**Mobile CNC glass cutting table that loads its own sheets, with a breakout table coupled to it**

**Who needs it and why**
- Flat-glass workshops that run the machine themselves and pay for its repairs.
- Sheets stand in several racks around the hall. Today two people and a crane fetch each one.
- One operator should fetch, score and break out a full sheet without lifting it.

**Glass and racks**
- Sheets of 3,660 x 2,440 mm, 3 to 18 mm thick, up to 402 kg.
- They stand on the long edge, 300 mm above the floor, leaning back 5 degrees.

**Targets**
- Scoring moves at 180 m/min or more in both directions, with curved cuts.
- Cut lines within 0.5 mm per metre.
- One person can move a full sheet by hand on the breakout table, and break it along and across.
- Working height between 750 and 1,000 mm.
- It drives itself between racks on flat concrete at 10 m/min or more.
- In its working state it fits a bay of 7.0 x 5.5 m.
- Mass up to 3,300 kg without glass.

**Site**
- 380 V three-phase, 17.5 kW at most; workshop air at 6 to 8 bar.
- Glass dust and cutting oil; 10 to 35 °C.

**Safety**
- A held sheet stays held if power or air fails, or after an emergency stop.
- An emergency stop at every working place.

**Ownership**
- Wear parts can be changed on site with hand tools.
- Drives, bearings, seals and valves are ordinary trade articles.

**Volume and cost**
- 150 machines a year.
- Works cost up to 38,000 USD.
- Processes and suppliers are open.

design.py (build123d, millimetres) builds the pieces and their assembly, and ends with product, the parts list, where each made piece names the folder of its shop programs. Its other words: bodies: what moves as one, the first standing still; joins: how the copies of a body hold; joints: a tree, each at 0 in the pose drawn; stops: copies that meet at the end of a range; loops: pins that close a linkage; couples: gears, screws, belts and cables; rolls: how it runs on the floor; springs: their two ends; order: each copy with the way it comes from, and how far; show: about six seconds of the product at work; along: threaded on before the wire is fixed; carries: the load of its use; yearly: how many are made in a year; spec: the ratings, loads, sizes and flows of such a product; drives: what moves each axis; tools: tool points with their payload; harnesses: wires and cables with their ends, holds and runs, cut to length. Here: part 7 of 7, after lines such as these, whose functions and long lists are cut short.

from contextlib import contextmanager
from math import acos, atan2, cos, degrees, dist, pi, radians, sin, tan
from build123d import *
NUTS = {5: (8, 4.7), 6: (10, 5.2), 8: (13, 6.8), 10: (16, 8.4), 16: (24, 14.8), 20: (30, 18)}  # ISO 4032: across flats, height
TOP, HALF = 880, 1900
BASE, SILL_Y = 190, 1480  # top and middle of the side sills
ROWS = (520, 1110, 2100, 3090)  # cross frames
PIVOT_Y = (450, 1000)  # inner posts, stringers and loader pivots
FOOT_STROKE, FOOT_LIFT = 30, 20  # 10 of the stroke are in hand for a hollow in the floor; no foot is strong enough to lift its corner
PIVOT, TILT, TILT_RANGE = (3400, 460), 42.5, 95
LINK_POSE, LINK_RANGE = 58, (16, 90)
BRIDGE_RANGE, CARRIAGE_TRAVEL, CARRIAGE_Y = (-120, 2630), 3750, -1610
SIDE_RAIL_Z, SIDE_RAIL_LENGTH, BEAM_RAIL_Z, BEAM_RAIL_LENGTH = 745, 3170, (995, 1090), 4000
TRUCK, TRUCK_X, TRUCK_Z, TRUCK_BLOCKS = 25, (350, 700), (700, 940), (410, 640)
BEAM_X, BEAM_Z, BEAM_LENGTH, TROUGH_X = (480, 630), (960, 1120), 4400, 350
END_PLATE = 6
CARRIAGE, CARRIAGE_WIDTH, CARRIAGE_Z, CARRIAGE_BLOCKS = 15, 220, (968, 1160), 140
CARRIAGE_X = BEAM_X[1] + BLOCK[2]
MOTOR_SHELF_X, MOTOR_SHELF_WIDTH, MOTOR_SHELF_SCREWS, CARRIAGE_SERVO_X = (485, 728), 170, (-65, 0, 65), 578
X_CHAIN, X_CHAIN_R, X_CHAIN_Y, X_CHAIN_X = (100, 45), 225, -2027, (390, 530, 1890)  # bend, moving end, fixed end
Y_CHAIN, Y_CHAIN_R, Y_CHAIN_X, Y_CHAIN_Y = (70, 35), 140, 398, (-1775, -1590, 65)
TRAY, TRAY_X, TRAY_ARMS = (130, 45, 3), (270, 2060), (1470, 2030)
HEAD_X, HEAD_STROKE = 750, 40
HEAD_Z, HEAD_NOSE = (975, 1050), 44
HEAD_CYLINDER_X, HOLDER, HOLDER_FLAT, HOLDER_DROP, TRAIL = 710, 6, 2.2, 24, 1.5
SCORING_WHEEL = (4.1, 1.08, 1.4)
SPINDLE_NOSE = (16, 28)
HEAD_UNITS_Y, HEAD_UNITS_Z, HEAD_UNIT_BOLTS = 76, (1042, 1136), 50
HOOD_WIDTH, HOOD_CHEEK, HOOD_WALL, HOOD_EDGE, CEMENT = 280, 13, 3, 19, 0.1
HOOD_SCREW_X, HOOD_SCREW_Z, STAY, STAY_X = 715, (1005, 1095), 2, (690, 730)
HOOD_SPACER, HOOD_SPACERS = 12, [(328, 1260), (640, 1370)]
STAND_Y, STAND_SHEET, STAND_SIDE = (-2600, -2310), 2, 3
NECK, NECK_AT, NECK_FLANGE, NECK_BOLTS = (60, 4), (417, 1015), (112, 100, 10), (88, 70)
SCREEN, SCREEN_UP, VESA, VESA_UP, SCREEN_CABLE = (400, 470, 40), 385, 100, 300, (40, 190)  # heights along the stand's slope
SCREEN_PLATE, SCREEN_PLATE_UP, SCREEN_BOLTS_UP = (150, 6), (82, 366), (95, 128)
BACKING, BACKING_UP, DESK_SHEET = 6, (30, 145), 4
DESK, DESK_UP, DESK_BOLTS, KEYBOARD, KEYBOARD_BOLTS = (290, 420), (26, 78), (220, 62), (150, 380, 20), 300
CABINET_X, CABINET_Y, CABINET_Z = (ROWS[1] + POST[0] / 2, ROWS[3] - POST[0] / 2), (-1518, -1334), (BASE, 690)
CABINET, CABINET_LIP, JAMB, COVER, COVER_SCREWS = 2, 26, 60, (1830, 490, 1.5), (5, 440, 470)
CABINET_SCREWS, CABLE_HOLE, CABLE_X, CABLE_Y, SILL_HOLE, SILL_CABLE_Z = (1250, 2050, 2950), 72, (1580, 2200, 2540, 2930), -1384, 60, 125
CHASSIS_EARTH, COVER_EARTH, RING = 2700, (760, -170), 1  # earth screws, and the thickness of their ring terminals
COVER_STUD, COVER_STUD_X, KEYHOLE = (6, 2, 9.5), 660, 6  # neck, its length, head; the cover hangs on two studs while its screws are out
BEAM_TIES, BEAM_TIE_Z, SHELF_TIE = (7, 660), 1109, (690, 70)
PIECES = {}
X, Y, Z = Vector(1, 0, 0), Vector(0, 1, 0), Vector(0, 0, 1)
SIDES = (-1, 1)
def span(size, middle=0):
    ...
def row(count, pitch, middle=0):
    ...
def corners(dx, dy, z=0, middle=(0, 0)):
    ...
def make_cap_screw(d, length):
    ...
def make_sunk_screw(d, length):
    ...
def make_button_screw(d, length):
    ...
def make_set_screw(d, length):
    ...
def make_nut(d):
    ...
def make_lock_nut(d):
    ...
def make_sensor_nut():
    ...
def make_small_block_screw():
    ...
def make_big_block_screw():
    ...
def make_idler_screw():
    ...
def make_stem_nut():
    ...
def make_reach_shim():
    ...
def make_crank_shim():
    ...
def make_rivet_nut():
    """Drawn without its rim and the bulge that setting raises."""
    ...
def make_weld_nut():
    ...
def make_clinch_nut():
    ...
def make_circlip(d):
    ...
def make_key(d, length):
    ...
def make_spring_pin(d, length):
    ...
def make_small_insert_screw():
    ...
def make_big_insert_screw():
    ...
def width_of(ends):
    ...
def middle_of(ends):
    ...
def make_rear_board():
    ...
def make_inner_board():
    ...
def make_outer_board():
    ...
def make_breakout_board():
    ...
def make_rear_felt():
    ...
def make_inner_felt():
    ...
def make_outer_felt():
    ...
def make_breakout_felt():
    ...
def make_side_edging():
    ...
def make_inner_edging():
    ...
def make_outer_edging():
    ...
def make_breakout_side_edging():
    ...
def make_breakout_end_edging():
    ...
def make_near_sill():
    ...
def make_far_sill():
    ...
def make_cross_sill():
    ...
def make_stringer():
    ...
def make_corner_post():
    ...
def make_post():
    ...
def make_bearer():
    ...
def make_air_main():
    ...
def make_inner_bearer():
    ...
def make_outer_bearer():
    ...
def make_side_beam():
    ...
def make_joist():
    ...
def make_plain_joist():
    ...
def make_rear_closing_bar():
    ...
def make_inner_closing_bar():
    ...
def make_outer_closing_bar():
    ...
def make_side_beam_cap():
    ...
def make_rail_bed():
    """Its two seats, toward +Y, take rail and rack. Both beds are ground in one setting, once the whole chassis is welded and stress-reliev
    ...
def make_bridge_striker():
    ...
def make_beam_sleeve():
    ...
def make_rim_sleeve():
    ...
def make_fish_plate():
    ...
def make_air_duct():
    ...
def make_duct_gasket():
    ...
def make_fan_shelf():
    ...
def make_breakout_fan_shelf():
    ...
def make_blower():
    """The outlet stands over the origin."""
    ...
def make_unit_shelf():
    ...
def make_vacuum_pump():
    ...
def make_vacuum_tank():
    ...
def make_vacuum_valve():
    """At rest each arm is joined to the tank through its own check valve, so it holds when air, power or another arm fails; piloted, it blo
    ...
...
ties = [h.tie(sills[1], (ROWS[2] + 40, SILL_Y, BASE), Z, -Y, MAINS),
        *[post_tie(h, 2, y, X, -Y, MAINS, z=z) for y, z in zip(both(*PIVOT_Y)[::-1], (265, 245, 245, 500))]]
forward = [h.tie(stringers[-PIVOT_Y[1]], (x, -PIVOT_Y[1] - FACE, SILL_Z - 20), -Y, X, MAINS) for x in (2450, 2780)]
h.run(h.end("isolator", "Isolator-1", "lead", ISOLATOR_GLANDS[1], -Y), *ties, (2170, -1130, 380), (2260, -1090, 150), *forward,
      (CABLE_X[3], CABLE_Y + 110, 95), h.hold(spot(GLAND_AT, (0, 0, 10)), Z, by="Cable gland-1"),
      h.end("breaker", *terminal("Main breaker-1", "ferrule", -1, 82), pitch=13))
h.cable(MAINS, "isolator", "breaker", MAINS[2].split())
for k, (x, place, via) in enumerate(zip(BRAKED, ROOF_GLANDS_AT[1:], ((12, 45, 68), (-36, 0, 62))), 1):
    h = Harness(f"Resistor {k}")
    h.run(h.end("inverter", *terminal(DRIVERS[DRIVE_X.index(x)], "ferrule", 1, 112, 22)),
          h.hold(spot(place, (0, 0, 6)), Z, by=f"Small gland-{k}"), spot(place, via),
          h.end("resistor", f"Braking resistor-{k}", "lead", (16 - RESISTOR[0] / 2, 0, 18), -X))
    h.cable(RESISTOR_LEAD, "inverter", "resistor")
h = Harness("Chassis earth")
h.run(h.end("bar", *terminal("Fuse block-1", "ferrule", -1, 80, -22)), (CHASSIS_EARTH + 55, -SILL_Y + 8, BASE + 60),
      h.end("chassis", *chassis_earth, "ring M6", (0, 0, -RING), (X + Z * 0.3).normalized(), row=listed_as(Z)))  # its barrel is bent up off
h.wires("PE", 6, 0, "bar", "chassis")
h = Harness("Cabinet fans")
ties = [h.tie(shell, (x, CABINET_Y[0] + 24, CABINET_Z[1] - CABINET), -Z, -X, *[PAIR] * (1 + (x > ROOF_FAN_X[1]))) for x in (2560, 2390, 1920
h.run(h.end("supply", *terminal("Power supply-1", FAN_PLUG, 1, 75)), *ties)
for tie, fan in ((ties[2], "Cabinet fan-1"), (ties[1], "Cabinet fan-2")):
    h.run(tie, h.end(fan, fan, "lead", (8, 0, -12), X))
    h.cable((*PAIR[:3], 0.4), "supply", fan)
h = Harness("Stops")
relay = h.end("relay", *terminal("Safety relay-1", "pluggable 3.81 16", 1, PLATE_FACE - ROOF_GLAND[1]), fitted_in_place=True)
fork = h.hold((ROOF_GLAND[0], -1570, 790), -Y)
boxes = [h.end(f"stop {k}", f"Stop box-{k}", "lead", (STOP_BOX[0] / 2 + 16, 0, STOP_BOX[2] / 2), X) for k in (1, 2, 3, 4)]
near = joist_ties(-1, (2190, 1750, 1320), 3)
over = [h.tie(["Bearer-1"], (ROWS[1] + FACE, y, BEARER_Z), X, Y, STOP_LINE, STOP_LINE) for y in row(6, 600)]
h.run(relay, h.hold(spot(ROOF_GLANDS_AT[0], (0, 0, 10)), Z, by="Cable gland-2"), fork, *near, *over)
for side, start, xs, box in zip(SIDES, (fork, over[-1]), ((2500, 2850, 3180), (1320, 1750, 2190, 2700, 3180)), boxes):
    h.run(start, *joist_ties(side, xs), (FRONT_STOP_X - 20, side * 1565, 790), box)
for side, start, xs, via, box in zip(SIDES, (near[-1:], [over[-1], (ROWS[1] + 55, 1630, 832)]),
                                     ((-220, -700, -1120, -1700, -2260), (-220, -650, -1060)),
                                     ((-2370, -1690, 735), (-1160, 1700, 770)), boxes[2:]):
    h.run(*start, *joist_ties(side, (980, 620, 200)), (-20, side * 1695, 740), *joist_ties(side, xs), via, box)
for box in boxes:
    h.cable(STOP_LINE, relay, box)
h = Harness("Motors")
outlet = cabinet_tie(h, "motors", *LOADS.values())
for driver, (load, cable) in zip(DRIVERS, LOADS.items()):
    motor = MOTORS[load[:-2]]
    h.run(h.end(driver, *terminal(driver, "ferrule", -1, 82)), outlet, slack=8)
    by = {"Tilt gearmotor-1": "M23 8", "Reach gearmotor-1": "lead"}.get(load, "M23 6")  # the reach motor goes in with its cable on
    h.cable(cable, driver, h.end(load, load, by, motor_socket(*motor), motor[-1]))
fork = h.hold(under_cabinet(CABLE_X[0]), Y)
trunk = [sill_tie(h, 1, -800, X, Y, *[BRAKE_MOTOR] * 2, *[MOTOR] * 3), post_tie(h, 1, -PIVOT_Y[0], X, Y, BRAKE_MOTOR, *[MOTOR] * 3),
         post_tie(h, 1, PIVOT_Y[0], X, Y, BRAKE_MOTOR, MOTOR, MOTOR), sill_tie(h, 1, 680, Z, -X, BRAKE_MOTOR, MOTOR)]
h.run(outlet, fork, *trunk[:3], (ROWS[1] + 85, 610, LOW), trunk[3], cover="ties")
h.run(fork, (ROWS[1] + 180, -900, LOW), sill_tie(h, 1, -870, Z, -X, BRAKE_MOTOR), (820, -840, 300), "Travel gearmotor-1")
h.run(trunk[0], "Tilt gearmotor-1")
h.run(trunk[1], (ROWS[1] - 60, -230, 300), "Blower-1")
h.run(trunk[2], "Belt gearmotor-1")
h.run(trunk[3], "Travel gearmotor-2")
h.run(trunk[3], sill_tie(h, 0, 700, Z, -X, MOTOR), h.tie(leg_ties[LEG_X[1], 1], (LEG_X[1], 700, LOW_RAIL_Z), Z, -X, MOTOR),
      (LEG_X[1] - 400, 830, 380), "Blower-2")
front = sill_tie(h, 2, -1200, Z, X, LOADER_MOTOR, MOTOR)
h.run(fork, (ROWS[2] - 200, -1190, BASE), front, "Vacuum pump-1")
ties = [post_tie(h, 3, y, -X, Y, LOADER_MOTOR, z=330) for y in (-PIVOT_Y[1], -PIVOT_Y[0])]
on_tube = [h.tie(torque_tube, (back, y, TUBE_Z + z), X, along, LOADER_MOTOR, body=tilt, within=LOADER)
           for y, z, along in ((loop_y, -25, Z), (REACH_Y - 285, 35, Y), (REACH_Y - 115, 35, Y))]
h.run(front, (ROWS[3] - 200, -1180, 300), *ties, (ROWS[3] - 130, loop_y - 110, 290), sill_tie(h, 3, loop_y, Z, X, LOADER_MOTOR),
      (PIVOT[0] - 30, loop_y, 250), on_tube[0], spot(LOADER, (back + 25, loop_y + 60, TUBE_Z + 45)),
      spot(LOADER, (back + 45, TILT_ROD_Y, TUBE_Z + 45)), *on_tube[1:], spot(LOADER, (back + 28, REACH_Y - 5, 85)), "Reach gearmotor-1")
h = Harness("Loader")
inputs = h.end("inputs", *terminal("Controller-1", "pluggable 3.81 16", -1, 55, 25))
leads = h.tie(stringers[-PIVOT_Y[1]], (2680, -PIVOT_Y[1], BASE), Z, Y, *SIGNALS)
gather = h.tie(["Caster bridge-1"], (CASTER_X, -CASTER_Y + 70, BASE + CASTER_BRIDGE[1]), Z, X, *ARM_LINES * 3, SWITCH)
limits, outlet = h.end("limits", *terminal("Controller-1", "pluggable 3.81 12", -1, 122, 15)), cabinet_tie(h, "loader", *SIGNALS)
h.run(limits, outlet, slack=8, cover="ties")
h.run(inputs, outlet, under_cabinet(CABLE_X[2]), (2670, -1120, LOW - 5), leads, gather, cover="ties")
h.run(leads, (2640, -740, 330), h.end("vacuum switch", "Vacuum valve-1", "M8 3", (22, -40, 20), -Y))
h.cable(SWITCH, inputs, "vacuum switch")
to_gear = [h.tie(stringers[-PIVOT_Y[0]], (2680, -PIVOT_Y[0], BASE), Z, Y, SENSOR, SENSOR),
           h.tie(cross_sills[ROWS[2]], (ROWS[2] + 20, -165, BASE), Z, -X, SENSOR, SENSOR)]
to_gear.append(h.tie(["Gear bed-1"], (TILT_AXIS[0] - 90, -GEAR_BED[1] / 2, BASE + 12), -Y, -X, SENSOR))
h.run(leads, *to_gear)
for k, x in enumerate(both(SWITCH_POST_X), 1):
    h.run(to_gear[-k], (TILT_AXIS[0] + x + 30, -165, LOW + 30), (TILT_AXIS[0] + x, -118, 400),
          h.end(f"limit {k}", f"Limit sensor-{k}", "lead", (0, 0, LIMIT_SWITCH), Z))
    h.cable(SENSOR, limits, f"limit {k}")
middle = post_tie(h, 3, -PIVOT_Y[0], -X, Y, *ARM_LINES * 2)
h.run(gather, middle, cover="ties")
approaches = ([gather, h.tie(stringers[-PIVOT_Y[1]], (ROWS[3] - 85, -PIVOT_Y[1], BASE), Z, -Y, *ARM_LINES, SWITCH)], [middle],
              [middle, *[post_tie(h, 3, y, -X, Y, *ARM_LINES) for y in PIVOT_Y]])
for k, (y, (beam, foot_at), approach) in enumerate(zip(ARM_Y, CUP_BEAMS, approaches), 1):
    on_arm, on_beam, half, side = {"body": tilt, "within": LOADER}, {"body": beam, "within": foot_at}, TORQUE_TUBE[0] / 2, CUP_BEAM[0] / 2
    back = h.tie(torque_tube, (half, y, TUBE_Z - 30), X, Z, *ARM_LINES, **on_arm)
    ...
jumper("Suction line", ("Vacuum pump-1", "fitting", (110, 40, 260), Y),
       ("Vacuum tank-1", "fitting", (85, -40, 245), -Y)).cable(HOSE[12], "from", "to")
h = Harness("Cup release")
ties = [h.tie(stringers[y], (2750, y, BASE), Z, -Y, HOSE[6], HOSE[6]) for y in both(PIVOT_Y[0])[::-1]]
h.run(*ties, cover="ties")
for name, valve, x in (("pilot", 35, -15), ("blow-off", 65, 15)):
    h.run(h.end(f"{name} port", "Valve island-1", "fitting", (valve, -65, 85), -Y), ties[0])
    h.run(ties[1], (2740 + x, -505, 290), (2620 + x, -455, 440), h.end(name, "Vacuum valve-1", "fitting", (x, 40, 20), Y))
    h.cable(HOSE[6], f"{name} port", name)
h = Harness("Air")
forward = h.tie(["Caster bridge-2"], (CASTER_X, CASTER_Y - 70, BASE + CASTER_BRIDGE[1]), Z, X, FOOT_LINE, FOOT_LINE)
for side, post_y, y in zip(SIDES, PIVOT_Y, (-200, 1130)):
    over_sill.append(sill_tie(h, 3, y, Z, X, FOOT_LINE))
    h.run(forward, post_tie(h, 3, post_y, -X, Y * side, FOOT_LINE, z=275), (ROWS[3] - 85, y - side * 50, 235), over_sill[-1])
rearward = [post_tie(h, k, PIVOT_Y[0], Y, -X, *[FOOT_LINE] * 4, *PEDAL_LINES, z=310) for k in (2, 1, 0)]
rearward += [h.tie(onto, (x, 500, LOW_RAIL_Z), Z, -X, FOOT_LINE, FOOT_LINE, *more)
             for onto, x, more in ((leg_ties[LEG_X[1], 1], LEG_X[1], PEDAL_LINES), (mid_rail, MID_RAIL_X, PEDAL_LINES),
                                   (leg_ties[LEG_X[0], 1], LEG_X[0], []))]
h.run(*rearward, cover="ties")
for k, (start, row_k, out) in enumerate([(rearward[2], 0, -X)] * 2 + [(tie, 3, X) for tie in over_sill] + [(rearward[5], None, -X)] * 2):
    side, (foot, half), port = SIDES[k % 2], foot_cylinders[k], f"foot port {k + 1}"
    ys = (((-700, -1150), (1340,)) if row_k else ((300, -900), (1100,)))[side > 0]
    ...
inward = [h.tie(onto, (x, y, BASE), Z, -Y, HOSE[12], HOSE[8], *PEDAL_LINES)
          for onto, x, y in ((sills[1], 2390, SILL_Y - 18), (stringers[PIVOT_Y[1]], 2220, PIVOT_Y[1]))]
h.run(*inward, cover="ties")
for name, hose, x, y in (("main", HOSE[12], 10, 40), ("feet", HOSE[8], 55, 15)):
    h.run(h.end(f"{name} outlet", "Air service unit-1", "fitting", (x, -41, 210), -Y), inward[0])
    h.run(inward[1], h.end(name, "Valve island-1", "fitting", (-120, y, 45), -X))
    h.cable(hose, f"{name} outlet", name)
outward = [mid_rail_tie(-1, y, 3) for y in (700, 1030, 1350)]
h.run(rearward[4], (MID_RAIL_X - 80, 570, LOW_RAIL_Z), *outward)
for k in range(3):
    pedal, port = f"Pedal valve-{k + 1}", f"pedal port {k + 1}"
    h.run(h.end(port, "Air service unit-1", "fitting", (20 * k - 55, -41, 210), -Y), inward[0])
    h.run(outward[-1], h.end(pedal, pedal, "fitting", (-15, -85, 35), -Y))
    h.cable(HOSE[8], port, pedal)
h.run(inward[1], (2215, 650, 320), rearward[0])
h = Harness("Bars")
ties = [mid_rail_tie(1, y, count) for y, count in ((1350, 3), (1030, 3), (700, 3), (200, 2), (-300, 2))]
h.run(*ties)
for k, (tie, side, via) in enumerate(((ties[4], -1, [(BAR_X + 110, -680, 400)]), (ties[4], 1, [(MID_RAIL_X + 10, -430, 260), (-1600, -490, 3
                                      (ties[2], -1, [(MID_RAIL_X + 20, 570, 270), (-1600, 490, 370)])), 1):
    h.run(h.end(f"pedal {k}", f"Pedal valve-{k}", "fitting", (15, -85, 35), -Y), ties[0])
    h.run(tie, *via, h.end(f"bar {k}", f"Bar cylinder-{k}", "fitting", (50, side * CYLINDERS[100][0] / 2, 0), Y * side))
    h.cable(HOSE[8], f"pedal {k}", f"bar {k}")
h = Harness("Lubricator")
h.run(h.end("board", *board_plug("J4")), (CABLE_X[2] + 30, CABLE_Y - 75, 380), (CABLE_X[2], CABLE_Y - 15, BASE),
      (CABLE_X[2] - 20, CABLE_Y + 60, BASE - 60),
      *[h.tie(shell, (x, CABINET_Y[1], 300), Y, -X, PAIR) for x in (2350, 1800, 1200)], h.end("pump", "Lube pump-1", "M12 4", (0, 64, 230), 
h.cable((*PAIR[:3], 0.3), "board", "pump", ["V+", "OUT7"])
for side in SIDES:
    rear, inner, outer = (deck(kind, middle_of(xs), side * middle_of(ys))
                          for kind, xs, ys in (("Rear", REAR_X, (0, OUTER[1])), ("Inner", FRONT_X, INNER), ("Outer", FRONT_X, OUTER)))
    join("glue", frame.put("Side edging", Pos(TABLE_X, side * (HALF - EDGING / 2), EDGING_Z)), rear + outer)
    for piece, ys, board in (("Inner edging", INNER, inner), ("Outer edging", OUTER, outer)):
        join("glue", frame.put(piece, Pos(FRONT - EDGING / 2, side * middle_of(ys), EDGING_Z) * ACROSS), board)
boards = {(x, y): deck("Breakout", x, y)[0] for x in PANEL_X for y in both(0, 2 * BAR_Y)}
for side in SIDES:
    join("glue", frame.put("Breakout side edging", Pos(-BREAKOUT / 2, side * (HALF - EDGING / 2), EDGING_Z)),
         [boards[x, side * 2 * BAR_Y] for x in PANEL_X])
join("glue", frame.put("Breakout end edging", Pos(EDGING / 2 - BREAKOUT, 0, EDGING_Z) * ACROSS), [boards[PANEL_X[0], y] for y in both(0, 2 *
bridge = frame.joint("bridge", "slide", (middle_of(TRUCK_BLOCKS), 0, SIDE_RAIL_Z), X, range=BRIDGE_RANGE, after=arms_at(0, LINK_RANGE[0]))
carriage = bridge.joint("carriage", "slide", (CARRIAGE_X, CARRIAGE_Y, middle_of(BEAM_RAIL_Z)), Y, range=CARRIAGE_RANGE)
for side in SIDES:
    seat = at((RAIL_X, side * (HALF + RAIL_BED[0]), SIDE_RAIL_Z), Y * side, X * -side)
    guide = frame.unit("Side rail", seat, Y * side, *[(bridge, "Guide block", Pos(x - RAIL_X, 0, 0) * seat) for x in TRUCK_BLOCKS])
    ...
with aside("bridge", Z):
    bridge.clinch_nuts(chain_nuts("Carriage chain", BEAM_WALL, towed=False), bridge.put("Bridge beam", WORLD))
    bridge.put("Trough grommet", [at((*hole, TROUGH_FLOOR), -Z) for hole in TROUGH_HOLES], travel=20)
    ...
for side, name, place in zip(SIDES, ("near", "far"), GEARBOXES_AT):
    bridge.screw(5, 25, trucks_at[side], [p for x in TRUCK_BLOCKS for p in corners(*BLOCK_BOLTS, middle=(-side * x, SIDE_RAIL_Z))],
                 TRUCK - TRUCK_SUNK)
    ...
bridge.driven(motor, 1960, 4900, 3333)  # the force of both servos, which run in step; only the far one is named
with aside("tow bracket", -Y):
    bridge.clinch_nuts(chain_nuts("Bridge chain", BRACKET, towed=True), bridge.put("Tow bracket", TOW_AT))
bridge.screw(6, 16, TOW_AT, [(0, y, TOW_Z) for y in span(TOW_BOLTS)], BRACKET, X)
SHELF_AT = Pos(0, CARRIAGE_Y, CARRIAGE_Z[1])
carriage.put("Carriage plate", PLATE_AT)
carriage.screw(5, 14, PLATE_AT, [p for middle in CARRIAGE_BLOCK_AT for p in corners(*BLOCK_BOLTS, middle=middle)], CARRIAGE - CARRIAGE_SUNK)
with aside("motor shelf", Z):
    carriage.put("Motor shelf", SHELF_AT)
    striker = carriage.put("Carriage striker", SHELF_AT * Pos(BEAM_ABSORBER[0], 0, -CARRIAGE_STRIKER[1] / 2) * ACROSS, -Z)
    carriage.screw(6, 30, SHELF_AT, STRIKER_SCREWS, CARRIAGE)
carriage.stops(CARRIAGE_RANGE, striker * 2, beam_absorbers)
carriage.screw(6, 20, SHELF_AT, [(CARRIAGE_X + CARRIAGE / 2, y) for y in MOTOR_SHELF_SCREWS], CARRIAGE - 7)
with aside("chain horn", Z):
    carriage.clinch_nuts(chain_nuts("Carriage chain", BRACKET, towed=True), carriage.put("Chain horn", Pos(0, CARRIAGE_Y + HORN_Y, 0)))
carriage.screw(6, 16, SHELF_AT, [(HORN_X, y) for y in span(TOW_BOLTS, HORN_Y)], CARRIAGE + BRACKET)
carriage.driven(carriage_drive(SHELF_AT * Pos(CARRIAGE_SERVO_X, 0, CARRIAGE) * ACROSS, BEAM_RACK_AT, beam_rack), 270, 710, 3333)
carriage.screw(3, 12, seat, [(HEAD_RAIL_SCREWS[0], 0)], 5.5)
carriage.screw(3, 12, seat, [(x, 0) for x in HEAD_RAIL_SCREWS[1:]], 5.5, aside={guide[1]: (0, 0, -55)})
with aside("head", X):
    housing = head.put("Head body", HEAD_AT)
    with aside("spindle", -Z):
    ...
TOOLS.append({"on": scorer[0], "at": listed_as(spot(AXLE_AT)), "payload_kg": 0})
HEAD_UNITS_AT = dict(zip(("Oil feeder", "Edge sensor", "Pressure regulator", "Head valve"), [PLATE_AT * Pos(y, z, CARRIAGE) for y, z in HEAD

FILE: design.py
for piece, place in HEAD_UNITS_AT.items():
    carriage.put(piece, place)
    carriage.screw(4, 12, place, [(x, 0) for x in span(HEAD_UNIT_BOLTS)], 3)
for side, name in zip(SIDES, ("near", "far")):
    place = at((0, CARRIAGE_Y, middle_of(HOOD_SCREW_Z)), Y * side)
    with aside(f"{name} hood stay", Y * side):
        stay = carriage.put("Hood stay", place)
        nuts_at = [place * at((HOOD_SCREW_X, y, STAY_PATH[3][1] - STAY / 2), -Z) for y in span(width_of(HOOD_SCREW_Z))]
        carriage.weld("Weld nut", nuts_at, stay)
    carriage.screw(5, 12, place, [(CARRIAGE_X + CARRIAGE / 2, y) for y in span(width_of(HOOD_SCREW_Z))], CARRIAGE_WIDTH / 2 + STAY)

# ---------------------------------------------------------------- Energy chains
for (piece, (place, *_)), fixed, towing in zip(CHAINS.items(), (frame, bridge), (bridge, carriage)):
    fixed.unit(piece, place, heading(place, -X), (towing, f"{piece} bend"), travel=2400)
    for body in (towing, fixed):
        body.screw(5, 12, WORLD, chain_bolts(piece, towed=body is towing), 4, kind="Button screw", travel=22)

# ---------------------------------------------------------------- End plates and console
for side, piece in zip(SIDES, ("Near end plate", "Far end plate")):
    bridge.put(piece, side_on((0, 0), side * (BEAM_LENGTH + END_PLATE) / 2, END_PLATE), Y * side)
    bridge.screw(8, 25, WORLD, [(x, side * BEAM_LENGTH / 2, z) for x, z in BEAM_PORTS], END_PLATE, Y * side, "Button screw")
STAND_AT = Pos(0, middle_of(STAND_Y), 0)
FACE_AT = STAND_AT * Location(STAND_FACE)
FLANGE_AT = side_on(NECK_AT, -BEAM_LENGTH / 2 - END_PLATE)
with aside("console stand", -Y):
    inner_side = bridge.put("Stand inner side", side_on((0, 0), STAND_ROOT_Y))
    skins = bridge.weld("Stand front", STAND_AT, inner_side, -Y)
    bridge.weld("Stand backing", FACE_AT * Pos(0, 0, -STAND_SHEET - BACKING), skins, -STAND_OUT, travel=30)
    skins = skins + bridge.weld("Stand back", STAND_AT, inner_side + skins, -Y)
    bridge.weld("Stand outer side", side_on((0, 0), STAND_Y[0] + STAND_SIDE), skins)
    bridge.weld("Neck flange", FLANGE_AT, bridge.weld("Stand neck", FLANGE_AT * Pos(0, 0, NECK_FLANGE[2]), inner_side, Y), Y)
bridge.screw(8, 16, FLANGE_AT, corners(*NECK_BOLTS), END_PLATE, -Z)
with aside("keyboard shelf", STAND_OUT):
    bridge.put("Keyboard shelf", STAND_AT)
    bridge.put("Keyboard", STAND_AT * Pos(KEYBOARD_AT))
    bridge.screw(4, 12, STAND_AT * Pos(KEYBOARD_AT), [(0, y) for y in span(KEYBOARD_BOLTS)], DESK_SHEET, -Z)
bridge.screw(5, 12, FACE_AT, DESK_SCREWS, DESK_SHEET, kind="Button screw")

# ---------------------------------------------------------------- The bridge's harness, through both chains
h = Harness("Bridge")
SERVO_LINES, HEAD_LINES, VALVES = (SERVO_POWER, ENCODER), (HYBRID, FIELDBUS, HOSE[6]), ("7x0.25 cable", 5.8, "", 0.5)
CARRIAGE_LINES = SERVO_LINES + HEAD_LINES
BRIDGE_LINES = (*CARRIAGE_LINES, *SERVO_LINES * 2, CONSOLE, ETHERNET, SENSOR, SENSOR)
outlet, sill_hole = cabinet_tie(h, "bridge", *BRIDGE_LINES), h.hold((CABLE_X[1], -SILL_Y, SILL_CABLE_Z), -Y)
in_tray = h.comb("Bridge chain-1", (X_CHAIN_X[2] + 25, X_CHAIN_Y, BASE + TRAY[2]), -X, *BRIDGE_LINES)
towed = h.comb("Bridge chain bend-1", (X_CHAIN_X[1] + 25, X_CHAIN_Y - 20, TOW_PATH[1][1] + BRACKET / 2), X, *BRIDGE_LINES)
near_hole, far_hole = (h.hold((*hole, BEAM_Z[0] - 30), Z * way) for hole, way in zip(TROUGH_HOLES, (1, -1)))
ties = [h.tie(["Bridge beam-1"], (BEAM_X[0], y, BEAM_TIE_Z), -X, Y, *SERVO_LINES, SENSOR, *CARRIAGE_LINES * (y <= 0), body=bridge)
        for y in row(*BEAM_TIES)]
in_trough = h.comb("Carriage chain-1", (Y_CHAIN_X, Y_CHAIN_Y[2] + 25, TROUGH_FLOOR), -Y, *CARRIAGE_LINES)
on_horn = h.comb("Carriage chain bend-1", (Y_CHAIN_X, Y_CHAIN_Y[1] + 15, HORN_PATH[2][1] + BRACKET / 2), Y, *CARRIAGE_LINES)
on_shelf = h.tie(["Motor shelf-1"], (*SHELF_TIE, CARRIAGE), Z, X, *HEAD_LINES, body=carriage, within=SHELF_AT)
h.run(outlet, sill_hole)
h.run(sill_hole, (CABLE_X[1], X_CHAIN_Y + 170, BASE - 10), (TRAY_X[1] + 20, X_CHAIN_Y + 10, LOW), in_tray, cover="white sleeve")
h.in_chain(in_tray, towed, Vector(X_CHAIN_X[0], X_CHAIN_Y, X_CHAIN_Z))
h.run(towed, (630, -2110, 660), (570, -2180, 690), (480, -2150, 780), near_hole, *ties, far_hole, cover="ties")
h.run(ties[3], (Y_CHAIN_X + 30, Y_CHAIN_Y[2] + 100, middle_of(BEAM_Z)), in_trough, cover="ties")
h.in_chain(in_trough, on_horn, Vector(Y_CHAIN_X, Y_CHAIN_Y[0], Y_CHAIN_Z))
h.run(on_horn, spot(SHELF_AT, (460, 108, 70)), spot(SHELF_AT, (CARRIAGE_SERVO_X, 105, 42)), on_shelf)


def bridge_line(name, cable, source, last_hold, load, *via, slack=10):
    h.run(h.end(f"{name} source", *source, keyed="labels"), outlet, slack=8)
    h.run(last_hold, *via, h.end(name, *load), slack=slack)
    h.cable(cable, f"{name} source", name)


for driver, copy, last_hold, length, hand in zip(DRIVERS[8:], ("Bridge servo-1", "Bridge servo-2", "Carriage servo-1"), (towed, far_hole, on_horn),
                                                 (SERVO_LENGTHS[0], *SERVO_LENGTHS), (-1, -1, 1)):
    for name, cable, plug, socket, depth, z in zip(("power", "encoder"), SERVO_LINES, ("ferrule", "D-sub 9"), ("M23 6", "M23 12"), (125, 90),
                                                   servo_sockets(length)):
        bridge_line(f"{copy} {name}", cable, terminal(driver, plug, -1, depth), last_hold,
                    (copy, socket, (SOCKET_OUT, hand * SOCKET_SIDE, z), Y * hand), slack=3 if last_hold == on_horn else 10)
bridge_line("swivel", HYBRID, terminal(DRIVERS[11], "pluggable 3.81 8", -1, 60), on_shelf, ("Swivel servo-1", "lead", (20, 0, 70), X),
            (HEAD_X + 85, CARRIAGE_Y + 40, 1160))
bridge_line("head", FIELDBUS, terminal("Controller-1", "pluggable 3.81 4", -1, 122, -45), on_shelf, ("Head valve-1", "M12 4", (0, -25, 60), Z),
            (HEAD_X + 20, CARRIAGE_Y + 72, 1205), (HEAD_X + 75, CARRIAGE_Y + 74, 1160))
bridge_line("home", SENSOR, terminal("Controller-1", "pluggable 3.81 3", -1, 55, -45), towed, ("Home switch-1", "M12 4", (0, 0, 70), Z),
            (600, -2070, 705), (550, -2090, 740), (480, -2085, 770))
bridge_line("overtravel", SENSOR, terminal("Controller-1", "pluggable 3.81 3", -1, 55, -24), far_hole, ("Home switch-2", "M12 4", (0, 0, 70), Z))
OIL_LINE = ("PA hose 4x2.5", 4, "", 0)  # to one block on each side rail; the carriage's blocks are greased by hand
oil_ties = [h.tie(shell, (x, CABINET_Y[1], 250), Y, X, OIL_LINE, OIL_LINE) for x in (1220, 1700, 2000)]
h.run(*oil_ties, (CABLE_X[1] - 30, -1290, LOW), (CABLE_X[1], CABLE_Y + 50, SILL_CABLE_Z + 10), sill_hole)
for name, last_hold, copy, x, y, via in (("near oil", towed, "Near truck-1", OIL_PORT_X[0], 20, (605, -2035, 705)),
                                         ("far oil", far_hole, "Far truck-1", -OIL_PORT_X[1], 40, (405, 2050, 780))):
    h.run(h.end(f"{name} source", "Lube pump-1", "fitting", (79, y, 225), X), oil_ties[0])
    h.run(last_hold, via, h.end(name, copy, "fitting", (x, SIDE_RAIL_Z, TRUCK), Z))
    h.cable(OIL_LINE, f"{name} source", name)
crossing = [post_tie(h, 2, y, X, -Y, HOSE[6], VALVES) for y in (PIVOT_Y[0], -PIVOT_Y[0])] + [sill_tie(h, 2, -1140, X, -Y, HOSE[6], VALVES)]
h.run(h.end("head air", "Valve island-1", "fitting", (-120, -30, 45), -X), *crossing[:2], (ROWS[2] + 55, -PIVOT_Y[1], LOW - 5), crossing[2],
      (CABLE_X[1], CABLE_Y + 60, SILL_CABLE_Z), sill_hole)
h.run(on_shelf, h.end("head valve", "Head valve-1", "fitting", (0, 2, 60), Z), slack=20)
h.cable(HOSE[6], "head air", "head valve")
h.run(h.end("valves", "Valve island-1", "D-sub 15", (-120, 0, 85), -X), crossing[0])
h.run(crossing[2], under_cabinet(CABLE_X[2] - 30), (CABLE_X[2] + 10, CABLE_Y + 8, BASE),
      cabinet_tie(h, "valves", VALVES, along=Z), (CABLE_X[2] + 10, CABLE_Y - 75, 400), h.end("board", *board_plug("J3")))
h.cable(VALVES, "board", "valves", ["V+"] + [f"OUT{k + 1}" for k in range(6)])
for name, cable, by, first, second in (
        ("Edge sensor", SENSOR, "lead", ("Head valve-1", (0, -35, 30), -Y), ("Edge sensor-1", (0, -30, 30), Y)),
        ("Set pressure and oil", LOOPED, "lead", ("Head valve-1", (-17, 10, 15), -X), ("Pressure regulator-1", (18, 10, 15), X)),
        ("Oil valve", SWITCH, "lead", ("Pressure regulator-1", (0, -28, 60), Z), ("Oil feeder-1", (0, 15, 50), Z)),
        ("Head supply", HOSE[4], "fitting", ("Head valve-1", (-17, 10, 52), -X), ("Pressure regulator-1", (18, 10, 52), X)),
        ("Oil pressure", HOSE[4], "fitting", ("Pressure regulator-1", (-11, -15, 60), Z), ("Oil feeder-1", (-11, 0, 50), Z)),
        ("Scoring pressure", HOSE[4], "fitting", ("Pressure regulator-1", (0, 5, 60), Z), ("Head cylinder-1", (14, 0, 90), X))):
    jumper(name, (first[0], by, *first[1:]), (second[0], by, *second[1:])).cable(cable, "from", "to")

# ---------------------------------------------------------------- Screen, plugged as it goes on
SCREEN_AT = FACE_AT * Pos(0, 0, SCREEN_PLATE[1])

with aside("screen", STAND_OUT):
    JOINS.append([*bridge.unit("Panel computer", SCREEN_AT, STAND_OUT, (bridge, "Touch screen")), "glue"])
    bridge.put("Stop button", SCREEN_AT * Pos(STOP_BUTTON))
    bridge.put("Screen plate", FACE_AT, -STAND_OUT)
    bridge.screw(4, 12, FACE_AT, VESA_HOLES, out=-Z, kind="Sunk screw")
bridge.screw(5, 16, FACE_AT, SCREEN_SCREWS, SCREEN_PLATE[1], kind="Button screw")
in_stand = h.hold((NECK_AT[0], STAND_Y[1] - 20, NECK_AT[1]), -Y)
h.run(near_hole, (NECK_AT[0] + 5, -BEAM_LENGTH / 2, NECK_AT[1]), in_stand)
for name, cable, source, x in (("console", CONSOLE, terminal("Safety relay-1", "pluggable 5.08 8", -1, 80), -9),
                               ("screen", ETHERNET, terminal("Controller-1", "RJ45", -1, 90, -45), 9)):
    bridge_line(name, cable, source, in_stand, ("Panel computer-1", "M12 8", (x, SCREEN_CABLE[1], 0), -Z), (315, middle_of(STAND_Y) - x, 1090))

# ---------------------------------------------------------------- Hood; roof, visor and nose are cemented to the far cheek
for side in (1, -1):
    place = at((0, CARRIAGE_Y + side * (HOOD_WIDTH / 2 - HOOD_CHEEK), 0), Y * side, X * -side)
    if side > 0:
        with aside("hood", Y):
            cheek = carriage.put("Far hood cheek", place)
            for piece in ("Hood roof", "Hood visor", "Hood nose"):
                join("glue", carriage.put(piece, Pos(0, CARRIAGE_Y, 0), -Y), cheek)
            carriage.put("Hood spacer", [side_on(point, CARRIAGE_Y) for point in HOOD_SPACERS])
            carriage.screw(5, 12, place, [(-x, z) for x, z in HOOD_SPACERS], HOOD_CHEEK, kind="Button screw")
    else:
        carriage.put("Near hood cheek", place)
        carriage.screw(5, 12, place, HOOD_SPACERS, HOOD_CHEEK, kind="Button screw")
    carriage.screw(5, 12, place, [(-side * x, z) for x, z in HOOD_POSTS], HOOD_CHEEK, kind="Button screw")

# ---------------------------------------------------------------- Cabinet cover, with its own earth wire
frame.put("Cover stud", [COVER_AT * Pos(*point, 0) for point in COVER_STUDS])
h = Harness("Cover earth")
with aside("cabinet cover", Z, travel=KEYHOLE, then=Y * -200):
    frame.put("Cabinet cover", COVER_AT)
    stud = frame.screw(6, 16, COVER_AT, [COVER_EARTH], COVER[2], kind="Button screw")
    for z in (0, NUTS[6][1] + RING):
        frame.nut(6, COVER_AT * at((*COVER_EARTH, -z), -Z))
frame.screw(5, 10, COVER_AT, COVER_HOLES, COVER[2], kind="Button screw")
h.run(h.end("bar", *terminal("Fuse block-1", "ferrule", -1, 80)), (2690, -1450, 330), (2660, -1460, 270), (2720, -1470, 250), (2780, -1485, 370),
      (2830, -1500, 400), h.end("cover", *stud, "ring M6", (0, 0, -COVER[2] - NUTS[6][1]), Y, row=listed_as(Y)))  # long enough to set the cover down
h.wires("PE", 6, 0, "bar", "cover")

# ---------------------------------------------------------------- At work: fetch a sheet, lay it down, score it, pass it on, break it out
SCORING = HEAD_Z[0] - SPINDLE_NOSE[1] - HOLDER_DROP - SCORING_WHEEL[0] / 2 - TOP - 6  # down onto 6 mm glass
SHOW = [{"move": move, "seconds": seconds} for seconds, move in (
    (1.2, {**arms_at(TILT_RANGE, LINK_RANGE[1] - 2), "roll": 400}),
    (0.6, {"roll": 0}),
    (1.8, {**arms_at(0, LINK_POSE), **{f"foot {k + 1}": FOOT_LIFT for k in range(len(FEET))}}),
    (0.7, arms_at(0, LINK_RANGE[0])),
    (0.9, {"bridge": 1300, "swivel": 90}),
    (0.2, {"head": SCORING}),
    (1.0, {"carriage": 1700}),
    (0.2, {"swivel": 180}),
    (0.9, {"bridge": 0}),
    (0.2, {"head": 0}),
    (1.0, {"carriage": 0, "swivel": 0, "belts": -1080}),
    (0.4, {f"bar {k} piston": BAR_STROKE - 0.1 for k in (1, 2, 3)}),
    (0.4, {**{f"bar {k} piston": 0 for k in (1, 2, 3)}, **arms_at(0, LINK_POSE)}),
    (1.0, arms_at(TILT, LINK_POSE)))]


def copies(name, piece):
    return [place * piece for place in PLACES[name]]


if __name__ == "__main__":
    assembly = Compound(children=[
        *copies("Near sill", make_near_sill()),  # Near sill
        *copies("Cross sill", make_cross_sill()),  # Cross sill
        *copies("Far sill", make_far_sill()),  # Far sill
        *copies("Corner post", make_corner_post()),  # Corner post
        *copies("Foot bracket", make_foot_bracket()),  # Foot bracket
        *copies("Stringer", make_stringer()),  # Stringer
        *copies("Gear bed", make_gear_bed()),  # Gear bed
        *copies("Fan shelf", make_fan_shelf()),  # Fan shelf
        *copies("Wheel plate", make_wheel_plate()),  # Wheel plate
        *copies("Lube pad", make_lube_pad()),  # Lube pad
        *copies("Caster bridge", make_caster_bridge()),  # Caster bridge
        *copies("Unit shelf", make_unit_shelf()),  # Unit shelf
        *copies("Post", make_post()),  # Post
        *copies("Pivot gusset", make_pivot_gusset()),  # Pivot gusset
        *copies("Pivot seat", make_pivot_seat()),  # Pivot seat
        *copies("Air main", make_air_main()),  # Air main
        *copies("Bearer", make_bearer()),  # Bearer
        *copies("Air duct", make_air_duct()),  # Air duct
        *copies("Inner bearer", make_inner_bearer()),  # Inner bearer
        *copies("Outer bearer", make_outer_bearer()),  # Outer bearer
        *copies("Side beam", make_side_beam()),  # Side beam
        *copies("Side beam cap", make_side_beam_cap()),  # Side beam cap
        *copies("Beam sleeve", make_beam_sleeve()),  # Beam sleeve
        *copies("Rail bed", make_rail_bed()),  # Rail bed
        *copies("Home dog", make_home_dog()),  # Home dog
        *copies("Bridge striker", make_bridge_striker()),  # Bridge striker
        *copies("Joist", make_joist()),  # Joist
        *copies("Plain joist", make_plain_joist()),  # Plain joist
        *copies("Inner closing bar", make_inner_closing_bar()),  # Inner closing bar
        *copies("Outer closing bar", make_outer_closing_bar()),  # Outer closing bar
        *copies("Rear closing bar", make_rear_closing_bar()),  # Rear closing bar
        *copies("Belt bed", make_belt_bed()),  # Belt bed
        *copies("Nut bar", make_nut_bar()),  # Nut bar
        *copies("Block pad", make_block_pad()),  # Block pad
        *copies("Torque plate", make_torque_plate()),  # Torque plate
        *copies("Tray arm", make_tray_arm()),  # Tray arm
        *copies("Tray arm cap", make_tray_arm_cap()),  # Tray arm cap
        *copies("Chain tray", make_chain_tray()),  # Chain tray
        *copies("Service shelf", make_service_shelf()),  # Service shelf
        *copies("Isolator plate", make_isolator_plate()),  # Isolator plate
        *copies("Stop plate", make_stop_plate()),  # Stop plate
        *copies("Side rim", make_side_rim()),  # Side rim
        *copies("End rim", make_end_rim()),  # End rim
        *copies("Rim sleeve", make_rim_sleeve()),  # Rim sleeve
        *copies("Breakout joist", make_breakout_joist()),  # Breakout joist
        *copies("Plain breakout joist", make_plain_breakout_joist()),  # Plain breakout joist
        *copies("Breakout bearer", make_breakout_bearer()),  # Breakout bearer
        *copies("Bearer cap", make_bearer_cap()),  # Bearer cap
        *copies("Leg", make_leg()),  # Leg
        *copies("Leg plate", make_leg_plate()),  # Leg plate
        *copies("Leg tie", make_leg_tie()),  # Leg tie
        *copies("Breakout air main", make_breakout_air_main()),  # Breakout air main
        *copies("Joist tie", make_joist_tie()),  # Joist tie
        *copies("Cylinder hanger", make_cylinder_hanger()),  # Cylinder hanger
        *copies("Bar hanger", make_bar_hanger()),  # Bar hanger
        *copies("Hanger pad", make_hanger_pad()),  # Hanger pad
        *copies("Low rail", make_low_rail()),  # Low rail
        *copies("Caster pad", make_caster_pad()),  # Caster pad
        *copies("Small foot bracket", make_small_foot_bracket()),  # Small foot bracket
        *copies("Mid rail", make_mid_rail()),  # Mid rail
        *copies("Breakout fan shelf", make_breakout_fan_shelf()),  # Breakout fan shelf
        *copies("Pedal arm", make_pedal_arm()),  # Pedal arm
        *copies("Pedal plate", make_pedal_plate()),  # Pedal plate
        *copies("Fish plate", make_fish_plate()),  # Fish plate
        *copies("Screw M10x100", make_cap_screw(10, 100)),  # Screw M10x100
        *copies("Lock nut M10", make_lock_nut(10)),  # Lock nut M10
        *copies("Screw M10x70", make_cap_screw(10, 70)),  # Screw M10x70
        *copies("Long carrier", make_long_carrier()),  # Long carrier
        *copies("Short bar stem", make_short_bar_stem()),  # Short bar stem
        *copies("Carrier lug", make_carrier_lug()),  # Carrier lug
        *copies("Bell crank", make_bell_crank()),  # Bell crank
        *copies("Bell boss", make_bell_boss()),  # Bell boss
        *copies("Bell bush", make_bell_bush()),  # Bell bush
        *copies("Bell pin", make_bell_pin()),  # Bell pin
        *copies("Circlip 20", make_circlip(20)),  # Circlip 20
        *copies("Lug pin", make_lug_pin()),  # Lug pin
        *copies("Long bar", make_long_bar()),  # Long bar
        *copies("Sunk screw M6x25", make_sunk_screw(6, 25)),  # Sunk screw M6x25
        *copies("Long strip", make_long_strip()),  # Long strip
        *copies("Cross carrier", make_cross_carrier()),  # Cross carrier
        *copies("Tall bar stem", make_tall_bar_stem()),  # Tall bar stem
        *copies("Cross bar", make_cross_bar()),  # Cross bar
        *copies("Cross strip", make_cross_strip()),  # Cross strip
        *copies("Bar cylinder", make_bar_cylinder()),  # Bar cylinder
        *copies("Bar piston", make_bar_piston()),  # Bar piston
        *copies("Anchor pin", make_anchor_pin()),  # Anchor pin
        *copies("Clevis pin", make_clevis_pin()),  # Clevis pin
        *copies("Long connecting rod", make_long_connecting_rod()),  # Long connecting rod
        *copies("Rod pin", make_rod_pin()),  # Rod pin
        *copies("Cross connecting rod", make_cross_connecting_rod()),  # Cross connecting rod
        *copies("Pedal valve", make_pedal_valve()),  # Pedal valve
        *copies("Screw M6x12", make_cap_screw(6, 12)),  # Screw M6x12
        *copies("Stop box", make_stop_box()),  # Stop box
        *copies("Screw M4x10", make_cap_screw(4, 10)),  # Screw M4x10
        *copies("Stop button", make_stop_button()),  # Stop button
        *copies("Isolator", make_isolator()),  # Isolator
        *copies("Screw M5x10", make_cap_screw(5, 10)),  # Screw M5x10
        *copies("Levelling foot", make_levelling_foot()),  # Levelling foot
        *copies("Nut M20", make_nut(20)),  # Nut M20
        *copies("Travel gearmotor", make_travel_gearmotor()),  # Travel gearmotor
        *copies("Travel output", make_travel_output()),  # Travel output
        *copies("Button screw M8x25", make_button_screw(8, 25)),  # Button screw M8x25
        *copies("Drive wheel", make_drive_wheel()),  # Drive wheel
        *copies("Wheel axle", make_wheel_axle()),  # Wheel axle
        *copies("Key 8x70", make_key(30, 70)),  # Key 8x70
        *copies("Set screw M6x10", make_set_screw(6, 10)),  # Set screw M6x10
        *copies("Flange housing", make_flange_housing()),  # Flange housing
        *copies("Flange insert", make_flange_insert()),  # Flange insert
        *copies("Screw M14x25", make_cap_screw(14, 25)),  # Screw M14x25
        *copies("Small insert screw", make_small_insert_screw()),  # Small insert screw
        *copies("Heavy caster plate", make_heavy_caster_plate()),  # Heavy caster plate
        *copies("Heavy caster fork", make_heavy_caster_fork()),  # Heavy caster fork
        *copies("Heavy caster wheel", make_heavy_caster_wheel()),  # Heavy caster wheel
        *copies("Screw M12x25", make_cap_screw(12, 25)),  # Screw M12x25
        *copies("Caster plate", make_caster_plate()),  # Caster plate
        *copies("Caster fork", make_caster_fork()),  # Caster fork
        *copies("Caster wheel", make_caster_wheel()),  # Caster wheel
        *copies("Screw M10x20", make_cap_screw(10, 20)),  # Screw M10x20
        *copies("Foot cylinder", make_foot_cylinder()),  # Foot cylinder
        *copies("Foot barrel", make_foot_barrel()),  # Foot barrel
        *copies("Foot piston", make_foot_piston()),  # Foot piston
        *copies("Screw M10x30", make_cap_screw(10, 30)),  # Screw M10x30
        *copies("Foot nut", make_foot_nut()),  # Foot nut
        *copies("Foot pad", make_foot_pad()),  # Foot pad
        *copies("Small foot cylinder", make_small_foot_cylinder()),  # Small foot cylinder
        *copies("Small foot barrel", make_small_foot_barrel()),  # Small foot barrel
        *copies("Small foot piston", make_small_foot_piston()),  # Small foot piston
        *copies("Duct gasket", make_duct_gasket()),  # Duct gasket
        *copies("Blower", make_blower()),  # Blower
        *copies("Screw M8x16", make_cap_screw(8, 16)),  # Screw M8x16
        *copies("Vacuum pump", make_vacuum_pump()),  # Vacuum pump
        *copies("Vacuum tank", make_vacuum_tank()),  # Vacuum tank
        *copies("Valve island", make_valve_island()),  # Valve island
        *copies("Air service unit", make_air_service_unit()),  # Air service unit
        *copies("Vacuum valve", make_vacuum_valve()),  # Vacuum valve
        *copies("Screw M6x50", make_cap_screw(6, 50)),  # Screw M6x50
        *copies("Lube tank", make_lube_tank()),  # Lube tank
        *copies("Lube pump", make_lube_pump()),  # Lube pump
        *copies("Screw M6x16", make_cap_screw(6, 16)),  # Screw M6x16
        *copies("Belt shaft", make_belt_shaft()),  # Belt shaft
        *copies("Belt pulley", make_belt_pulley()),  # Belt pulley
        *copies("Spring pin 8x50", make_spring_pin(8, 50)),  # Spring pin 8x50
        *copies("Shaft block", make_shaft_block()),  # Shaft block
        *copies("Shaft insert", make_shaft_insert()),  # Shaft insert
        *copies("Belt gearmotor", make_belt_gearmotor()),  # Belt gearmotor
        *copies("Belt output", make_belt_output()),  # Belt output
        *copies("Small block screw", make_small_block_screw()),  # Small block screw
        *copies("Screw M8x20", make_cap_screw(8, 20)),  # Screw M8x20
        *copies("Slide strip", make_slide_strip()),  # Slide strip
        *copies("Idler plate", make_idler_plate()),  # Idler plate
        *copies("Idler stud", make_idler_stud()),  # Idler stud
        *copies("Idler roller", make_idler_roller()),  # Idler roller
        *copies("Idler screw", make_idler_screw()),  # Idler screw
        *copies("Screw M8x25", make_cap_screw(8, 25)),  # Screw M8x25
        *copies("Belt", make_belt()),  # Belt
        *copies("Tilt gearmotor", make_tilt_gearmotor()),  # Tilt gearmotor
        *copies("Tilt output", make_tilt_output()),  # Tilt output
        *copies("Tilt shaft", make_tilt_shaft()),  # Tilt shaft
        *copies("Key 20x200", make_key(70, 200)),  # Key 20x200
        *copies("Key 20x80", make_key(70, 80)),  # Key 20x80
        *copies("Crank hub", make_crank_hub()),  # Crank hub
        *copies("Crank web", make_crank_web()),  # Crank web
        *copies("Crank boss", make_crank_boss()),  # Crank boss
        *copies("Crank pin", make_crank_pin()),  # Crank pin
        *copies("Crank shim", make_crank_shim()),  # Crank shim
        *copies("Set screw M12x20", make_set_screw(12, 20)),  # Set screw M12x20
        *copies("Tilt rod", make_tilt_rod()),  # Tilt rod
        *copies("Rod eye", make_rod_eye()),  # Rod eye
        *copies("Circlip 40", make_circlip(40)),  # Circlip 40
        *copies("Screw M20x60", make_cap_screw(20, 60)),  # Screw M20x60
        *copies("Switch post", make_switch_post()),  # Switch post
        *copies("Limit sensor", make_limit_sensor()),  # Limit sensor
        *copies("Sensor nut", make_sensor_nut()),  # Sensor nut
        *copies("Pivot block", make_pivot_block()),  # Pivot block
        *copies("Pivot insert", make_pivot_insert()),  # Pivot insert
        *copies("Big block screw", make_big_block_screw()),  # Big block screw
        *copies("Torque tube", make_torque_tube()),  # Torque tube
        *copies("Arm cheek", make_arm_cheek()),  # Arm cheek
        *copies("Tilt lever", make_tilt_lever()),  # Tilt lever
        *copies("Torque tube cap", make_torque_tube_cap()),  # Torque tube cap
        *copies("Pivot lug", make_pivot_lug()),  # Pivot lug
        *copies("Reach plate", make_reach_plate()),  # Reach plate
        *copies("Shaft bracket", make_shaft_bracket()),  # Shaft bracket
        *copies("Feeler post", make_feeler_post()),  # Feeler post
        *copies("Arm web", make_arm_web()),  # Arm web
        *copies("Cheek boss", make_cheek_boss()),  # Cheek boss
        *copies("Shaft bush", make_shaft_bush()),  # Shaft bush
        *copies("Reach gearmotor", make_reach_gearmotor()),  # Reach gearmotor
        *copies("Reach output", make_reach_output()),  # Reach output
        *copies("Screw M10x25", make_cap_screw(10, 25)),  # Screw M10x25
        *copies("Reach shaft", make_reach_shaft()),  # Reach shaft
        *copies("Key 14x125", make_key(45, 125)),  # Key 14x125
        *copies("Key 14x70", make_key(45, 70)),  # Key 14x70
        *copies("Reach hub", make_reach_hub()),  # Reach hub
        *copies("Reach crank", make_reach_crank()),  # Reach crank
        *copies("Reach pin", make_reach_pin()),  # Reach pin
        *copies("Reach shim", make_reach_shim()),  # Reach shim
        *copies("Set screw M10x16", make_set_screw(10, 16)),  # Set screw M10x16
        *copies("Pivot pin", make_pivot_pin()),  # Pivot pin
        *copies("Circlip 60", make_circlip(60)),  # Circlip 60
        *copies("Big insert screw", make_big_insert_screw()),  # Big insert screw
        *copies("Lever pin", make_lever_pin()),  # Lever pin
        *copies("Feeler switch", make_feeler_switch()),  # Feeler switch
        *copies("Feeler tip", make_feeler_tip()),  # Feeler tip
        *copies("Shaft hub", make_shaft_hub()),  # Shaft hub
        *copies("Link", make_link()),  # Link
        *copies("Reach lever", make_reach_lever()),  # Reach lever
        *copies("Cross shaft", make_cross_shaft()),  # Cross shaft
        *copies("Spring pin 12x60", make_spring_pin(12, 60)),  # Spring pin 12x60
        *copies("Reach rod", make_reach_rod()),  # Reach rod
        *copies("Hub bush", make_hub_bush()),  # Hub bush
        *copies("Circlip 25", make_circlip(25)),  # Circlip 25
        *copies("Upper hub", make_upper_hub()),  # Upper hub
        *copies("Upper pin", make_upper_pin()),  # Upper pin
        *copies("Tie rod", make_tie_rod()),  # Tie rod
        *copies("Eye", make_eye()),  # Eye
        *copies("Eye bush", make_eye_bush()),  # Eye bush
        *copies("Cup beam", make_cup_beam()),  # Cup beam
        *copies("Cup beam cap", make_cup_beam_cap()),  # Cup beam cap
        *copies("Threaded socket", make_threaded_socket()),  # Threaded socket
        *copies("Stem guide", make_stem_guide()),  # Stem guide
        *copies("Cup stem", make_cup_stem()),  # Cup stem
        *copies("Stem seal", make_stem_seal()),  # Stem seal
        *copies("Circlip 30", make_circlip(30)),  # Circlip 30
        *copies("Stem nut", make_stem_nut()),  # Stem nut
        *copies("Cup spring", make_cup_spring()),  # Cup spring
        *copies("Suction cup", make_suction_cup()),  # Suction cup
        *copies("Flow valve", make_flow_valve()),  # Flow valve
        *copies("Vacuum elbow", make_vacuum_elbow()),  # Vacuum elbow
        *copies("Link pin", make_link_pin()),  # Link pin
        *copies("Rivet nut", make_rivet_nut()),  # Rivet nut
        *copies("Sill grommet", make_sill_grommet()),  # Sill grommet
        *copies("Cabinet shell", make_cabinet_shell()),  # Cabinet shell
        *copies("Tapping strip", make_tapping_strip()),  # Tapping strip
        *copies("Cabinet end", make_cabinet_end()),  # Cabinet end
        *copies("Cabinet jamb", make_cabinet_jamb()),  # Cabinet jamb
        *copies("Back bar", make_back_bar()),  # Back bar
        *copies("Grommet", make_grommet()),  # Grommet
        *copies("Braking resistor", make_braking_resistor()),  # Braking resistor
        *copies("Button screw M4x6", make_button_screw(4, 6)),  # Button screw M4x6
        *copies("Cable gland", make_cable_gland()),  # Cable gland
        *copies("Gland nut", make_gland_nut()),  # Gland nut
        *copies("Small gland", make_small_gland()),  # Small gland
        *copies("Small gland nut", make_small_gland_nut()),  # Small gland nut
        *copies("Cabinet fan", make_cabinet_fan()),  # Cabinet fan
        *copies("Back plate", make_back_plate()),  # Back plate
        *copies("Tilt inverter", make_tilt_inverter()),  # Tilt inverter
        *copies("Screw M4x8", make_cap_screw(4, 8)),  # Screw M4x8
        *copies("Inverter", make_inverter()),  # Inverter
        *copies("Motor starter", make_motor_starter()),  # Motor starter
        *copies("Servo drive", make_servo_drive()),  # Servo drive
        *copies("Swivel amplifier", make_swivel_amplifier()),  # Swivel amplifier
        *copies("Safety relay", make_safety_relay()),  # Safety relay
        *copies("Controller", make_controller()),  # Controller
        *copies("Power supply", make_power_supply()),  # Power supply
        *copies("Fuse block", make_fuse_block()),  # Fuse block
        *copies("Contactor", make_contactor()),  # Contactor
        *copies("Main breaker", make_main_breaker()),  # Main breaker
        *copies("Board spacer", make_board_spacer()),  # Board spacer
        *copies("Valve board", make_valve_board()),  # Valve board
        *copies("Screw M3x6", make_cap_screw(3, 6)),  # Screw M3x6
        *copies("Nut M6", make_nut(6)),  # Nut M6
        *copies("Tie mount", make_tie_mount()),  # Tie mount
        *copies("Tie bridge", make_tie_bridge()),  # Tie bridge
        *copies("Rear board", make_rear_board()),  # Rear board
        *copies("Sunk screw M6x35", make_sunk_screw(6, 35)),  # Sunk screw M6x35
        *copies("Rear felt", make_rear_felt()),  # Rear felt
        *copies("Inner board", make_inner_board()),  # Inner board
        *copies("Inner felt", make_inner_felt()),  # Inner felt
        *copies("Outer board", make_outer_board()),  # Outer board
        *copies("Outer felt", make_outer_felt()),  # Outer felt
        *copies("Side edging", make_side_edging()),  # Side edging
        *copies("Inner edging", make_inner_edging()),  # Inner edging
        *copies("Outer edging", make_outer_edging()),  # Outer edging
        *copies("Breakout board", make_breakout_board()),  # Breakout board
        *copies("Breakout felt", make_breakout_felt()),  # Breakout felt
        *copies("Breakout side edging", make_breakout_side_edging()),  # Breakout side edging
        *copies("Breakout end edging", make_breakout_end_edging()),  # Breakout end edging
        *copies("Side rail", make_side_rail()),  # Side rail
        *copies("Guide block", make_guide_block()),  # Guide block
        *copies("Screw M5x20", make_cap_screw(5, 20)),  # Screw M5x20
        *copies("Side rack", make_side_rack()),  # Side rack
        *copies("Screw M6x25", make_cap_screw(6, 25)),  # Screw M6x25
        *copies("Stop block", make_stop_block()),  # Stop block
        *copies("Buffer", make_buffer()),  # Buffer
        *copies("Screw M8x30", make_cap_screw(8, 30)),  # Screw M8x30
        *copies("Bridge beam", make_bridge_beam()),  # Bridge beam
        *copies("Trough grommet", make_trough_grommet()),  # Trough grommet
        *copies("Near truck", make_near_truck()),  # Near truck
        *copies("Saddle", make_saddle()),  # Saddle
        *copies("Screw M8x35", make_cap_screw(8, 35)),  # Screw M8x35
        *copies("Far truck", make_far_truck()),  # Far truck
        *copies("Beam rail", make_beam_rail()),  # Beam rail
        *copies("Beam rack", make_beam_rack()),  # Beam rack
        *copies("Screw M6x30", make_cap_screw(6, 30)),  # Screw M6x30
        *copies("Absorber bridge", make_absorber_bridge()),  # Absorber bridge
        *copies("Screw M8x55", make_cap_screw(8, 55)),  # Screw M8x55
        *copies("Carriage absorber", make_carriage_absorber()),  # Carriage absorber

        *copies("Screw M5x25", make_cap_screw(5, 25)),  # Screw M5x25
        *copies("Bridge gearbox", make_bridge_gearbox()),  # Bridge gearbox
        *copies("Gearbox input", make_gearbox_input()),  # Gearbox input
        *copies("Gearbox output", make_gearbox_output()),  # Gearbox output
        *copies("Gearbox plug", make_gearbox_plug()),  # Gearbox plug
        *copies("Bridge pinion", make_bridge_pinion()),  # Bridge pinion
        *copies("Bridge servo", make_bridge_servo()),  # Bridge servo
        *copies("Bridge rotor", make_bridge_rotor()),  # Bridge rotor
        *copies("Pinion", make_pinion()),  # Pinion
        *copies("Set screw M5x6", make_set_screw(5, 6)),  # Set screw M5x6
        *copies("Absorber holder", make_absorber_holder()),  # Absorber holder
        *copies("Bridge absorber", make_bridge_absorber()),  # Bridge absorber
        *copies("Screw M10x35", make_cap_screw(10, 35)),  # Screw M10x35
        *copies("Home switch", make_home_switch()),  # Home switch
        *copies("Tow bracket", make_tow_bracket()),  # Tow bracket
        *copies("Carriage plate", make_carriage_plate()),  # Carriage plate
        *copies("Screw M5x14", make_cap_screw(5, 14)),  # Screw M5x14
        *copies("Motor shelf", make_motor_shelf()),  # Motor shelf
        *copies("Carriage striker", make_carriage_striker()),  # Carriage striker
        *copies("Screw M6x20", make_cap_screw(6, 20)),  # Screw M6x20
        *copies("Chain horn", make_chain_horn()),  # Chain horn
        *copies("Carriage servo", make_carriage_servo()),  # Carriage servo
        *copies("Carriage rotor", make_carriage_rotor()),  # Carriage rotor
        *copies("Head rail", make_head_rail()),  # Head rail
        *copies("Head block", make_head_block()),  # Head block
        *copies("Screw M3x12", make_cap_screw(3, 12)),  # Screw M3x12
        *copies("Head body", make_head_body()),  # Head body
        *copies("Spindle", make_spindle()),  # Spindle
        *copies("Spindle bearing inner", make_spindle_bearing_inner()),  # Spindle bearing inner
        *copies("Spindle bearing outer", make_spindle_bearing_outer()),  # Spindle bearing outer
        *copies("Bearing spacer", make_bearing_spacer()),  # Bearing spacer
        *copies("Coupling", make_coupling()),  # Coupling
        *copies("Set screw M4x6", make_set_screw(4, 6)),  # Set screw M4x6
        *copies("Bearing cover", make_bearing_cover()),  # Bearing cover
        *copies("Head slide", make_head_slide()),  # Head slide
        *copies("Screw M3x10", make_cap_screw(3, 10)),  # Screw M3x10
        *copies("Swivel servo", make_swivel_servo()),  # Swivel servo
        *copies("Swivel rotor", make_swivel_rotor()),  # Swivel rotor
        *copies("Screw M4x12", make_cap_screw(4, 12)),  # Screw M4x12
        *copies("Nut M8", make_nut(8)),  # Nut M8
        *copies("Head cylinder", make_head_cylinder()),  # Head cylinder
        *copies("Head piston", make_head_piston()),  # Head piston
        *copies("Wheel holder", make_wheel_holder()),  # Wheel holder
        *copies("Scoring wheel", make_scoring_wheel()),  # Scoring wheel
        *copies("Set screw M4x5", make_set_screw(4, 5)),  # Set screw M4x5
        *copies("Oil feeder", make_oil_feeder()),  # Oil feeder
        *copies("Edge sensor", make_edge_sensor()),  # Edge sensor
        *copies("Pressure regulator", make_pressure_regulator()),  # Pressure regulator
        *copies("Head valve", make_head_valve()),  # Head valve
        *copies("Hood stay", make_hood_stay()),  # Hood stay
        *copies("Weld nut", make_weld_nut()),  # Weld nut
        *copies("Screw M5x12", make_cap_screw(5, 12)),  # Screw M5x12
        *copies("Bridge chain", make_bridge_chain()),  # Bridge chain
        *copies("Bridge chain bend", make_bridge_chain_bend()),  # Bridge chain bend
        *copies("Button screw M5x16", make_button_screw(5, 16)),  # Button screw M5x16
        *copies("Clinch nut", make_clinch_nut()),  # Clinch nut
        *copies("Carriage chain", make_carriage_chain()),  # Carriage chain
        *copies("Carriage chain bend", make_carriage_chain_bend()),  # Carriage chain bend
        *copies("Near end plate", make_near_end_plate()),  # Near end plate
        *copies("Far end plate", make_far_end_plate()),  # Far end plate
        *copies("Stand inner side", make_stand_inner_side()),  # Stand inner side
        *copies("Stand front", make_stand_front()),  # Stand front
        *copies("Stand backing", make_stand_backing()),  # Stand backing
        *copies("Stand back", make_stand_back()),  # Stand back
        *copies("Stand outer side", make_stand_outer_side()),  # Stand outer side
        *copies("Stand neck", make_stand_neck()),  # Stand neck
        *copies("Neck flange", make_neck_flange()),  # Neck flange
        *copies("Keyboard shelf", make_keyboard_shelf()),  # Keyboard shelf
        *copies("Keyboard", make_keyboard()),  # Keyboard
        *copies("Button screw M5x12", make_button_screw(5, 12)),  # Button screw M5x12
        *copies("Panel computer", make_panel_computer()),  # Panel computer
        *copies("Touch screen", make_touch_screen()),  # Touch screen
        *copies("Screen plate", make_screen_plate()),  # Screen plate
        *copies("Sunk screw M4x12", make_sunk_screw(4, 12)),  # Sunk screw M4x12
        *copies("Far hood cheek", make_far_hood_cheek()),  # Far hood cheek
        *copies("Hood roof", make_hood_roof()),  # Hood roof
        *copies("Hood visor", make_hood_visor()),  # Hood visor
        *copies("Hood nose", make_hood_nose()),  # Hood nose
        *copies("Hood spacer", make_hood_spacer()),  # Hood spacer
        *copies("Near hood cheek", make_near_hood_cheek()),  # Near hood cheek
        *copies("Cover stud", make_cover_stud()),  # Cover stud
        *copies("Cabinet cover", make_cabinet_cover()),  # Cabinet cover
        *copies("Filter mat", make_filter_mat()),  # Filter mat
        *copies("Filter frame", make_filter_frame()),  # Filter frame
        *copies("Button screw M6x16", make_button_screw(6, 16)),  # Button screw M6x16
        *copies("Button screw M5x10", make_button_screw(5, 10)),  # Button screw M5x10
    ])

product = {
    "name": "CNC glass cutting table with loader",
    "yearly": 150,
    "pieces": PIECES,
    "bodies": BODIES,
    "joins": JOINS,
    "joints": JOINTS,
    "stops": STOPS,
    "loops": LOOPS,
    "couples": COUPLES,
    "springs": SPRINGS,
    "drives": DRIVES,
    "tools": TOOLS,
    "harnesses": HARNESSES,
    "rolls": {"along": [1, 0, 0], "wheels": WHEELS},
    "carries": [{"on": [f"{kind} felt-{k}" for kind in ("Rear", "Inner", "Outer") for k in (1, 2)], "newtons": 3950}],  # a full sheet 18 thick
    "order": STEPS[0],
    "show": SHOW,
    "spec": {"grams": 2_950_000, "volts": 380, "watts": 17500, "flows": VACUUM_WAYS},
}
